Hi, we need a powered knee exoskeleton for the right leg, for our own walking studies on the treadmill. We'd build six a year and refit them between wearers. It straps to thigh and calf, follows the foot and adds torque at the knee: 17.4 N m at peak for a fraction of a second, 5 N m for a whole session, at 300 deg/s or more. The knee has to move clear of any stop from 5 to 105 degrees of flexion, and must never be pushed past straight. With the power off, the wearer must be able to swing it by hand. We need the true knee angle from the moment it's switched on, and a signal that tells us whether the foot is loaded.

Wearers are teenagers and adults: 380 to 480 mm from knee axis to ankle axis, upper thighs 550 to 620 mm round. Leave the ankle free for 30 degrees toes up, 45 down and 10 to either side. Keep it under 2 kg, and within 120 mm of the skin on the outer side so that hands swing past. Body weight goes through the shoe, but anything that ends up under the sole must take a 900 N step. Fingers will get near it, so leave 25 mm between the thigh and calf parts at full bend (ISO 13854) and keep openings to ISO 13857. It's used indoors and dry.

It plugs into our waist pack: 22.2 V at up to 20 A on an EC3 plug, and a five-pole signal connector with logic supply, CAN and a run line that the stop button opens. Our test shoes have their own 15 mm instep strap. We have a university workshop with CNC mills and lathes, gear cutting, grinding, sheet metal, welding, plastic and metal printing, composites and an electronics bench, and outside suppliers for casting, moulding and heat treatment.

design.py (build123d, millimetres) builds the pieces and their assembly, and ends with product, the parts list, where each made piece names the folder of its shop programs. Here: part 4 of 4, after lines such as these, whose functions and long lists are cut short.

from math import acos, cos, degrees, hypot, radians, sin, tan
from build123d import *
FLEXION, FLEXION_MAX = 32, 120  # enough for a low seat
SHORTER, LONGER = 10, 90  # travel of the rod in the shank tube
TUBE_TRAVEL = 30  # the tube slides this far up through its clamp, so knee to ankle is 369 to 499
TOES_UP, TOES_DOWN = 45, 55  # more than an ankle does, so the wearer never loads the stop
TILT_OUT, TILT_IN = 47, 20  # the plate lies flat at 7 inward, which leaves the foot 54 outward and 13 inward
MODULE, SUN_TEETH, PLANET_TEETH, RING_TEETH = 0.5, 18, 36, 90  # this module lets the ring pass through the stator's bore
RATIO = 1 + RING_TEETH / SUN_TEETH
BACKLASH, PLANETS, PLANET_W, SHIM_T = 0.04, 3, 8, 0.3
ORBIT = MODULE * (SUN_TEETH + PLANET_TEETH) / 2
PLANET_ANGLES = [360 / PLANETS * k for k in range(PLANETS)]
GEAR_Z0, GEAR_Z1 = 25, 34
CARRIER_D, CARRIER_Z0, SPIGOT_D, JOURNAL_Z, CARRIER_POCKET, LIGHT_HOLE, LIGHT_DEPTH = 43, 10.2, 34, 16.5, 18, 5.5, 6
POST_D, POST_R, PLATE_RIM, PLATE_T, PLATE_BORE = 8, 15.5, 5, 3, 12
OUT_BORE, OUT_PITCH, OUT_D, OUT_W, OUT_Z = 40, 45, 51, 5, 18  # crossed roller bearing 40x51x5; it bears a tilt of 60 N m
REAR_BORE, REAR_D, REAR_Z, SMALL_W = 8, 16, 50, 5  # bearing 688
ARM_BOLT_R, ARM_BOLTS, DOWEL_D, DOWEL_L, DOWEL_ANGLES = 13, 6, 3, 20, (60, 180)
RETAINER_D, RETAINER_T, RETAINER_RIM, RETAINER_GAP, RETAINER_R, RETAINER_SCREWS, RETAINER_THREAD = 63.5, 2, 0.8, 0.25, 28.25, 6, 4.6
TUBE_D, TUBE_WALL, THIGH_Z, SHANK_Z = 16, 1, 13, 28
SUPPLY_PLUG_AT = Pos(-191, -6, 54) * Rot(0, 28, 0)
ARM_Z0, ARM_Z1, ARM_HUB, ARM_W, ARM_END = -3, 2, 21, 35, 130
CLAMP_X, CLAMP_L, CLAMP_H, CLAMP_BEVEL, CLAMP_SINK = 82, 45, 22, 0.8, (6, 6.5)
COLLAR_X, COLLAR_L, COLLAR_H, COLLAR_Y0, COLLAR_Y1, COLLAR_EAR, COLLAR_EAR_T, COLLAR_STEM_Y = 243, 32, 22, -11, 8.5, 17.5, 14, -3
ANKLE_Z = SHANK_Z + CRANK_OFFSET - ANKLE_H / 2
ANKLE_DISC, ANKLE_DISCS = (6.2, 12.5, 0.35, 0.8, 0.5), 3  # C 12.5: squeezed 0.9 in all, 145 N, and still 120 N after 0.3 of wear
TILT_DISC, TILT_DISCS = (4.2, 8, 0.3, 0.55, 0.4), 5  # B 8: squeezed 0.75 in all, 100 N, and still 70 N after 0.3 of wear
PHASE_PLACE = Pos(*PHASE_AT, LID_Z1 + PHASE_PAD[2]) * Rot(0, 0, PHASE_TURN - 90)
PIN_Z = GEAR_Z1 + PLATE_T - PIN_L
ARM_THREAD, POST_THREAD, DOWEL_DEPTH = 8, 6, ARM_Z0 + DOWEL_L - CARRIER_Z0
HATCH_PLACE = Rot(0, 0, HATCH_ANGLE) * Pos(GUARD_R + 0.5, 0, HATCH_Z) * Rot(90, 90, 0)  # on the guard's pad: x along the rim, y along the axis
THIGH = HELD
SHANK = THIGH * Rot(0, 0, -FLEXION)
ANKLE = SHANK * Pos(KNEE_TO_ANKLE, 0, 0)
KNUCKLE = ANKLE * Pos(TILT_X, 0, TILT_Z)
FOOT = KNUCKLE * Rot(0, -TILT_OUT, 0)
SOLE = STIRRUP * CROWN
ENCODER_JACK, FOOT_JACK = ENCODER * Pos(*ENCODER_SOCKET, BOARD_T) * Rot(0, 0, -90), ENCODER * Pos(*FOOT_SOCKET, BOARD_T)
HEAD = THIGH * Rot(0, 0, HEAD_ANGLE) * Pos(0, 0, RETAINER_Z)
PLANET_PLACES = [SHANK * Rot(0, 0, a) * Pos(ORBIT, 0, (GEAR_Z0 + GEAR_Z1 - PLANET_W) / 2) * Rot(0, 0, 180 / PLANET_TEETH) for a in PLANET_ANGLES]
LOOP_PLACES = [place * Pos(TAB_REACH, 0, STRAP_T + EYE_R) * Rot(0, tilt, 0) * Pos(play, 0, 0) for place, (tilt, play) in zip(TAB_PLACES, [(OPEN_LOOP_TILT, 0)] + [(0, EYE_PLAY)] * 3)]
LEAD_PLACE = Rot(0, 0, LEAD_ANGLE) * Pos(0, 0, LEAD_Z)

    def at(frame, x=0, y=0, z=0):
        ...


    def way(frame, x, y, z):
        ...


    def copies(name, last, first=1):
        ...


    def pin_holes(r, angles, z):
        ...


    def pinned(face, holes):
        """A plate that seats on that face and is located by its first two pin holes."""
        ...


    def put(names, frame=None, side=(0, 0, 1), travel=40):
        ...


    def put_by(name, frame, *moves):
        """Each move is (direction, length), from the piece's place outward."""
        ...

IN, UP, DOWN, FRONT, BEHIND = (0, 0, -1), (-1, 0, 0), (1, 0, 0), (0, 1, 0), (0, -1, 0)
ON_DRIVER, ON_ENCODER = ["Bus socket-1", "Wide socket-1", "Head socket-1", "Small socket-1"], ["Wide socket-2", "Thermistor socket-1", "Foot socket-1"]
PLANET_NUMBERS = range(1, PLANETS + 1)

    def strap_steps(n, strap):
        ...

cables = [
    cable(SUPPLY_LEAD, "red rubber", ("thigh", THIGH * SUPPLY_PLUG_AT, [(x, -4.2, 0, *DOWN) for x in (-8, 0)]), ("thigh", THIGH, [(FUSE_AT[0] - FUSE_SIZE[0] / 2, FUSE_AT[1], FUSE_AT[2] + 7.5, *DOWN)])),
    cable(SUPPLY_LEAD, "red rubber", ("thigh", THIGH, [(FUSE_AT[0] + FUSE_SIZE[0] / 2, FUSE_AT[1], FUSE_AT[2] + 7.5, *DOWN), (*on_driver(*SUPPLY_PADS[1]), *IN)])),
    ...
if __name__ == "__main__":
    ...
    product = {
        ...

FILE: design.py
        # Screws in metal get medium threadlocker; those that touch ABS or foam have a nylon patch instead.
        # The slit clamps are tightened to 0.8 N m (M3) and 1.5 N m (M4), which the thin tubes bear.
        # Teeth, needles and rollers get 4 g of NLGI 1 gear grease before the cover goes in; the cover is drawn out again by its bore to renew it.
        # Stays are bonded with methacrylate; stator, ring gear and front bearing with retaining compound.
        # A dab of grease keeps the tilt washers in their seats until the fork is on. The foot sensor's lead is threaded before it gets its plug, and its hole is sealed with silicone.
        "joins": [
            *[[c, "Drive housing-1", "glue"] for c in ["Stator-1", "Ring gear-1", *copies("Ring pin", 3)]], ["Thermistor-1", "Stator-1", "glue"],
            ["Gear cover-1", "Drive housing-1", "press"], ["Shaft seal-1", "Gear cover-1", "press"],
            *[[c, "Carrier-1", "press"] for c in copies("Planet pin", 3) + copies("Arm dowel", 2)], ["Front bearing outer-1", "Carrier-1", "glue"],
            *[[f"Needle bearing-{k}", f"Planet-{k}", "press"] for k in PLANET_NUMBERS],
            *[[c, "Sun shaft-1", "press"] for c in ("Rotor hub-1", "Key-1", "Front bearing inner-1", "Rear bearing inner-1")],
            ["Magnet ring-1", "Rotor hub-1", "glue"], ["Encoder magnet-1", "Sun shaft-1", "glue"], ["Magnetic scale-1", "Output hub-1", "glue"],
            *[[c, "Knee frame-1", "press"] for c in copies("Stop bumper", 2)], *[[c, "Board tray-1", "press"] for c in copies("Insert", 4)],
            *[[c, "Thigh tube-1", "clamp"] for c in ("Knee frame-1", "Lower cuff block-1", "Upper cuff block-1")], ["Host socket-1", "Thigh tube-1", "glue"],
            ["Rod collar-1", "Shank tube-1", "clamp"], ["Tube plug-1", "Shank tube-1", "press"],
            ["Tube tie-1", "Shank tube-1", "tie"], ["Ankle tie-1", "Ankle block-1", "tie"], ["Fuse tie-1", "Fuse holder-1", "tie"], *[[c, "Board tray-1", "tie"] for c in ("Fuse tie-1", "Phase tie-1")],
            *[[f"{layer}-1", f"{cuff.title()} shell-1", "glue"] for cuff in ("thigh", "calf") for layer in (f"Upper {cuff} stay", f"Lower {cuff} stay", f"{cuff.title()} liner")],
            *[[f"Hook tab-{k}", f"{strap} strap-1", "sew"] for k, strap in enumerate(("Lower thigh", "Upper thigh", "Upper calf", "Lower calf"), 1)],
            *[[c, "Driver board-1", "solder"] for c in ON_DRIVER], *[[c, "Encoder board-1", "solder"] for c in ON_ENCODER],
            *[[c.replace("socket", "plug"), c, "press"] for c in ON_DRIVER + ON_ENCODER + ["Phase socket-1"]],
            ["Grommet-1", "Drive housing-1", "snap"], ["Cable bush-1", "Knee frame-1", "press"],
            ["Guide pin-1", "Lower rod-1", "press"], ["Ankle bush-1", "Ankle block-1", "press"], ["Ankle stop pin-1", "Knuckle-1", "press"], ["Tilt pin-1", "Stirrup leaf-1", "press"],
            ["Foot sensor-1", "Stirrup-1", "glue"], ["Foot puck-1", "Foot sensor-1", "glue"],
            ["Ankle screw-1", "Knuckle-1", "glue"],  # threadlocker: the screw turns with the knuckle
        ],
        # each pattern of pin holes is drilled and reamed on the mill, in one set-up
        "tolerances": {
            "Carrier": {"features": pin_holes(ORBIT, PLANET_ANGLES, (PIN_Z + GEAR_Z0) / 2) + pin_holes(ARM_BOLT_R, DOWEL_ANGLES, CARRIER_Z0 + DOWEL_DEPTH / 2)},
            "Carrier plate": pinned([0, ORBIT, 0], pin_holes(ORBIT, PLANET_ANGLES, PLATE_T / 2)),
            "Output arm": pinned([ARM_BOLT_R, 0, ARM_Z1 - ARM_Z0], pin_holes(ARM_BOLT_R, DOWEL_ANGLES, (ARM_Z1 - ARM_Z0) / 2)),
        },
        "joints": [
            {"name": "knee", "type": "hinge", "on": "thigh", "moves": "shank", "at": at(THIGH, z=OUT_Z + OUT_W / 2), "axis": way(THIGH, *IN), "range": [-FLEXION, FLEXION_MAX - FLEXION]},
            {"name": "rotor", "type": "hinge", "on": "thigh", "moves": "rotor", "at": at(THIGH, z=REAR_Z), "axis": way(THIGH, *IN)},
            *[{"name": f"planet {k}", "type": "hinge", "on": "shank", "moves": f"planet {k}", "at": at(place, z=PLANET_W / 2), "axis": way(THIGH, *IN)} for k, place in zip(PLANET_NUMBERS, PLANET_PLACES)],
            # the collar's two shell screws are slackened too, to slide the tube
            {"name": "tube length", "type": "slide", "on": "shank", "moves": "tube", "at": at(SHANK, CLAMP_X + CLAMP_L / 2, 0, SHANK_Z), "axis": way(SHANK, *DOWN), "range": [-TUBE_TRAVEL, 0], "holds_by": ["Shank clamp-1", "Shank tube-1"]},
            {"name": "shank length", "type": "slide", "on": "tube", "moves": "rod", "at": at(SHANK, COLLAR_X, 0, SHANK_Z), "axis": way(SHANK, *DOWN), "range": [-SHORTER, LONGER], "holds_by": ["Rod collar-1", "Lower rod-1"]},
            # the foot moves both ankle hinges; their disc springs drag at 0.2 and 0.1 N m, three times the stirrup's weight or more, so it stays set while the shoe is strapped on
            {"name": "ankle", "type": "hinge", "on": "rod", "moves": "knuckle", "at": at(ANKLE, z=ANKLE_Z), "axis": way(ANKLE, 0, 0, 1), "range": [-TOES_DOWN, TOES_UP], "holds_by": ["Thrust washer-1", "Ankle block-1"]},
            {"name": "ankle tilt", "type": "hinge", "on": "knuckle", "moves": "foot", "at": at(KNUCKLE), "axis": way(KNUCKLE, *FRONT), "range": [0, TILT_OUT + TILT_IN], "holds_by": ["Tilt washer-2", "Stirrup leaf-1"]},
            # all four loops swing in their tabs
            *[{"name": f"loop {k}", "type": "hinge", "on": "thigh" if k < 3 else "shank", "moves": f"loop {k}", "at": at(place), "axis": way(place, *FRONT), "slack": True} for k, place in enumerate(LOOP_PLACES, 1)],
        ],
        "stops": [
            *[{"joint": "knee", "at": end - FLEXION, "between": ["Output hub-1", "Knee frame-1"]} for end in (0, FLEXION_MAX)],
            {"joint": "tube length", "at": -TUBE_TRAVEL, "between": ["Shell screw-9", "Lower calf stay-1"]}, {"joint": "tube length", "at": 0, "between": ["Shell screw-10", "Lower calf stay-1"]},
            {"joint": "shank length", "at": -SHORTER, "between": ["Rod guide-1", "Tube plug-1"]}, {"joint": "shank length", "at": LONGER, "between": ["Rod guide-1", "Rod collar-1"]},
            *[{"joint": "ankle", "at": end, "between": ["Ankle stop pin-1", "Ankle block-1"]} for end in (-TOES_DOWN, TOES_UP)],
            *[{"joint": "ankle tilt", "at": end, "between": ["Stirrup leaf-1", "Knuckle-1"]} for end in (0, TILT_OUT + TILT_IN)],
        ],
        "bends": [[c, "Output hub-1"] for c in copies("Stop bumper", 2)],
        "couples": [
            {"follows": "rotor", "drive": "knee", "ratio": RATIO, "between": ["Sun shaft-1", "Planet-1"], "planet": True},
            *[{"follows": f"planet {k}", "drive": "knee", "ratio": -RING_TEETH / PLANET_TEETH, "between": [f"Planet-{k}", "Ring gear-1"], "planet": True} for k in PLANET_NUMBERS],
        ],
        # 0.095 N m/A x 6 x 0.9 gives 5.6 N m at 11 A and 17.4 N m at 34 A
        "drives": [{"joint": "knee", "by": ["Stator-1", "Magnet ring-1"], "rated": 5.6, "peak": 17.4, "speed": 1500, "brake": False}],
        "tools": [{"on": "Stirrup-1", "at": at(SOLE), "payload_kg": 0}],  # worn: its load is the knee torque at the cuffs
        "cables": cables,
        "order": [
            *[{"group": f"planet {k}", "steps": [put(f"Planet-{k}"), put(f"Needle bearing-{k}", THIGH, travel=12)]} for k in PLANET_NUMBERS],
            {"group": "carrier", "steps": [
                put("Carrier-1"), put(["Front bearing outer-1", "Front bearing inner-1"], THIGH, travel=25), put(copies("Planet pin", 3), THIGH, travel=25), put(copies("Arm dowel", 2), THIGH, IN, 15),
                put(copies("Planet shim", 3), THIGH, travel=20), *[put(f"@planet {k}", THIGH, travel=20) for k in PLANET_NUMBERS], put(copies("Planet shim", 6, 4), THIGH, travel=10),
                put("Carrier plate-1", THIGH, travel=10), put(copies("Carrier screw", 3), THIGH, travel=15)]},
            {"group": "rotor", "steps": [put("Sun shaft-1"), put("Key-1", SHANK, DOWN, 10), put("Rotor hub-1", THIGH, travel=20), put("Magnet ring-1", THIGH, IN, 35),
                                         put(["Rear bearing outer-1", "Rear bearing inner-1"], THIGH, travel=12), put("Encoder magnet-1", THIGH, travel=10)]},
            {"group": "hub", "steps": [put("Output hub-1"), put("Magnetic scale-1", THIGH, travel=12)]},
            {"group": "encoder", "steps": [put("Encoder board-1"), put(ON_ENCODER, THIGH, travel=10)]},
            {"group": "cover", "steps": [put("Gear cover-1"), put("Shaft seal-1", THIGH, travel=10)]},
            {"group": "stator", "steps": [put("Stator-1"), put("Thermistor-1", THIGH, IN, 5)]},
            {"group": "drive", "steps": [
                put("Drive housing-1"), put("Grommet-1", THIGH * LEAD_PLACE, DOWN, 10), put(["Output bearing outer-1", "Output bearing inner-1"], THIGH, IN, 12), put("Bearing retainer-1", THIGH, IN, 10),
                put(copies("Retainer screw", RETAINER_SCREWS), THIGH, IN, 12), put("Ring gear-1", THIGH, travel=25), put(copies("Ring pin", 3), THIGH, travel=25), put("@carrier", THIGH, travel=45), put("@cover", THIGH, travel=10),
                put("@stator", THIGH, travel=20), put("@rotor", THIGH), put("Preload washer-1", THIGH, travel=10), put("Motor case-1", THIGH, travel=30), put(copies("Case screw", 2), THIGH, travel=30),
                put("@encoder", THIGH, travel=15), put("Phase socket-1", THIGH, travel=20), put(copies("Lid screw", 6), THIGH, travel=20)]},
            {"group": "guard", "steps": [put("Knee guard-1"), put(copies("Guard post", 2), THIGH, travel=20), put("Guard cover-1", THIGH * HATCH_PLACE, travel=10), put(copies("Cover screw", 4), THIGH * HATCH_PLACE, travel=12)]},
            {"group": "foot", "steps": [
                put("Knuckle-1"), put("Ankle stop pin-1", ANKLE, travel=12), put("Tilt washer-1", FOOT, FRONT, 5), *[put(c, FOOT, BEHIND, 8) for c in [*copies("Tilt spring", TILT_DISCS), "Tilt shim-1", "Tilt washer-2"]],
                put("Stirrup leaf-1", FOOT, DOWN, 20), put("Tilt pin-1", FOOT, FRONT, 30),
                put("Stirrup-1", FOOT, IN, 15), put(copies("Stirrup screw", 2), FOOT, IN, 12), put("Foot sensor-1", SOLE, travel=8), put("Foot puck-1", SOLE, travel=5)]},
            {"group": "ankle block", "steps": [put("Ankle block-1"), put("Ankle bush-1", ANKLE, IN, 12)]},
            {"group": "rod", "steps": [
                put("Lower rod-1"), put("Rod collar-1", SHANK, UP, 180), put("Rod guide-1", SHANK, UP), put("Guide pin-1", SHANK, travel=16),
                put("@ankle block", SHANK, DOWN), put(copies("Rod screw", 3), SHANK, travel=30), put(copies("Rod nut", 3), SHANK, IN, 16),
                put("@foot", SHANK, IN, 30), put("Thrust washer-1", SHANK, travel=12), *[put(c, SHANK, travel=12) for c in copies("Ankle spring", ANKLE_DISCS)], put("Ankle screw-1", SHANK, travel=30)]},
            {"group": "tube", "steps": [put("Shank tube-1"), put("Tube plug-1", SHANK, UP, 15)]},
            {"group": "shank", "steps": [
                put("Output arm-1"), put("Arm spacer-1", SHANK, travel=20), put(copies("Spacer screw", 2), SHANK, travel=25), put("Shank clamp-1", SHANK, travel=20), put("@tube", SHANK, DOWN), put(copies("Clamp screw", 4), SHANK, travel=45),
                put("@rod", SHANK, DOWN, 165), put(copies("Collar screw", 2), SHANK, travel=36)]},
            {"group": "thigh cuff", "steps": [put("Thigh shell-1"), *[put_by(f"{band} thigh stay-1", THIGH, ((0, -1, -0.7), 20), (DOWN, 200)) for band in ("Lower", "Upper")],
                                              *strap_steps(1, "Lower thigh strap-1"), *strap_steps(2, "Upper thigh strap-1"), put("Thigh liner-1", THIGH, BEHIND, 160)]},
            {"group": "calf cuff", "steps": [put("Calf shell-1"), *[put_by(f"{band} calf stay-1", SHANK, ((0, -1, -0.7), 20), (UP, 230)) for band in ("Upper", "Lower")],
                                             *strap_steps(3, "Upper calf strap-1"), *strap_steps(4, "Lower calf strap-1"), put("Calf liner-1", SHANK, UP, 220)]},
            {"group": "tray", "steps": [put("Board tray-1"), put(copies("Insert", 4), THIGH, travel=10)]},
            {"group": "driver", "steps": [put("Driver board-1"), put(ON_DRIVER, THIGH, travel=10)]},
            put("Knee frame-1"), put("Cable bush-1", THIGH, BEHIND, 10), put(copies("Stop bumper", 2), THIGH, IN, 15), put("@drive", THIGH), put(copies("Mount screw", 6), THIGH), put("@hub", THIGH, IN, 25),
            put_by("Read head-1", HEAD, (DOWN, 8), (IN, 20)), put(copies("Head screw", 2), THIGH, IN, 25), put("@guard", THIGH, IN, 25), put(copies("Guard screw", 4), THIGH, IN, 30),
            put("Thigh tube-1", THIGH, UP), put(copies("Socket screw", 3), THIGH, travel=22),
            put("Lower cuff block-1", THIGH, UP, 110), put("Block sleeve-1", THIGH, UP, 80), put("Upper cuff block-1", THIGH, UP, 55), put(copies("Block screw", 4), THIGH, BEHIND, 25), put("Host socket-1", THIGH, UP, 20),
            put("@shank", THIGH, IN, 70), put(copies("Arm screw", 6), THIGH, IN, 25),
            put("@tray", THIGH, travel=50), put(copies("Tray screw", 2), THIGH, travel=30),
            put_by("@driver", THIGH, ((0, 0, 1), 8), (UP, 60), ((0, 0, 1), 40)),
            put(copies("Driver screw", 4), THIGH, travel=20), put("Fuse holder-1", THIGH, travel=15), put("Inertial sensor-1", THIGH, travel=10), put(copies("Module screw", 2), THIGH, travel=12),
            put([c.replace("socket", "plug") for c in ON_DRIVER + ON_ENCODER[:2]], THIGH, travel=15), put("Foot plug-1", FOOT_JACK, DOWN, 15), put("Phase plug-1", THIGH * PHASE_PLACE, BEHIND, 15),
            put("Supply plug-1", THIGH * SUPPLY_PLUG_AT, UP, 15),
            put("@thigh cuff", THIGH, IN, 60), put(copies("Shell screw", 4), THIGH, IN, 15), put("@calf cuff", SHANK, IN, 60), put(copies("Shell screw", 10, 5), SHANK, IN, 15),
            *[{"put": [f"{place} tie-1"], "in_place": "tied"} for place in ("Fuse", "Phase", "Tube", "Ankle")],
        ],
        "show": [
            {"move": {"ankle tilt": TILT_OUT, "knee": 4 - FLEXION}, "seconds": 1},
            *[{"move": {"knee": flexion - FLEXION, "ankle": toes}, "seconds": seconds} for flexion, toes, seconds in ((20, -5, 0.4), (5, 12, 0.5), (65, -20, 0.5), (4, 0, 0.5)) * 2],
            {"move": {"knee": FLEXION_MAX - 4 - FLEXION, "ankle": 30}, "seconds": 1},
            {"move": {"knee": 0, "ankle": 0, "tube length": 2 - TUBE_TRAVEL}, "seconds": 0.6}, {"move": {"tube length": 0, "shank length": 70}, "seconds": 0.6},
        ],
        "stands": False,
        "mounted": ["Thigh shell-1"],  # it is strapped to thigh and calf
        "spec": {"grams": 1700, "volts": 22.2, "loads": [{"joint": "knee", "newton_metres": 17.4}]},
    }
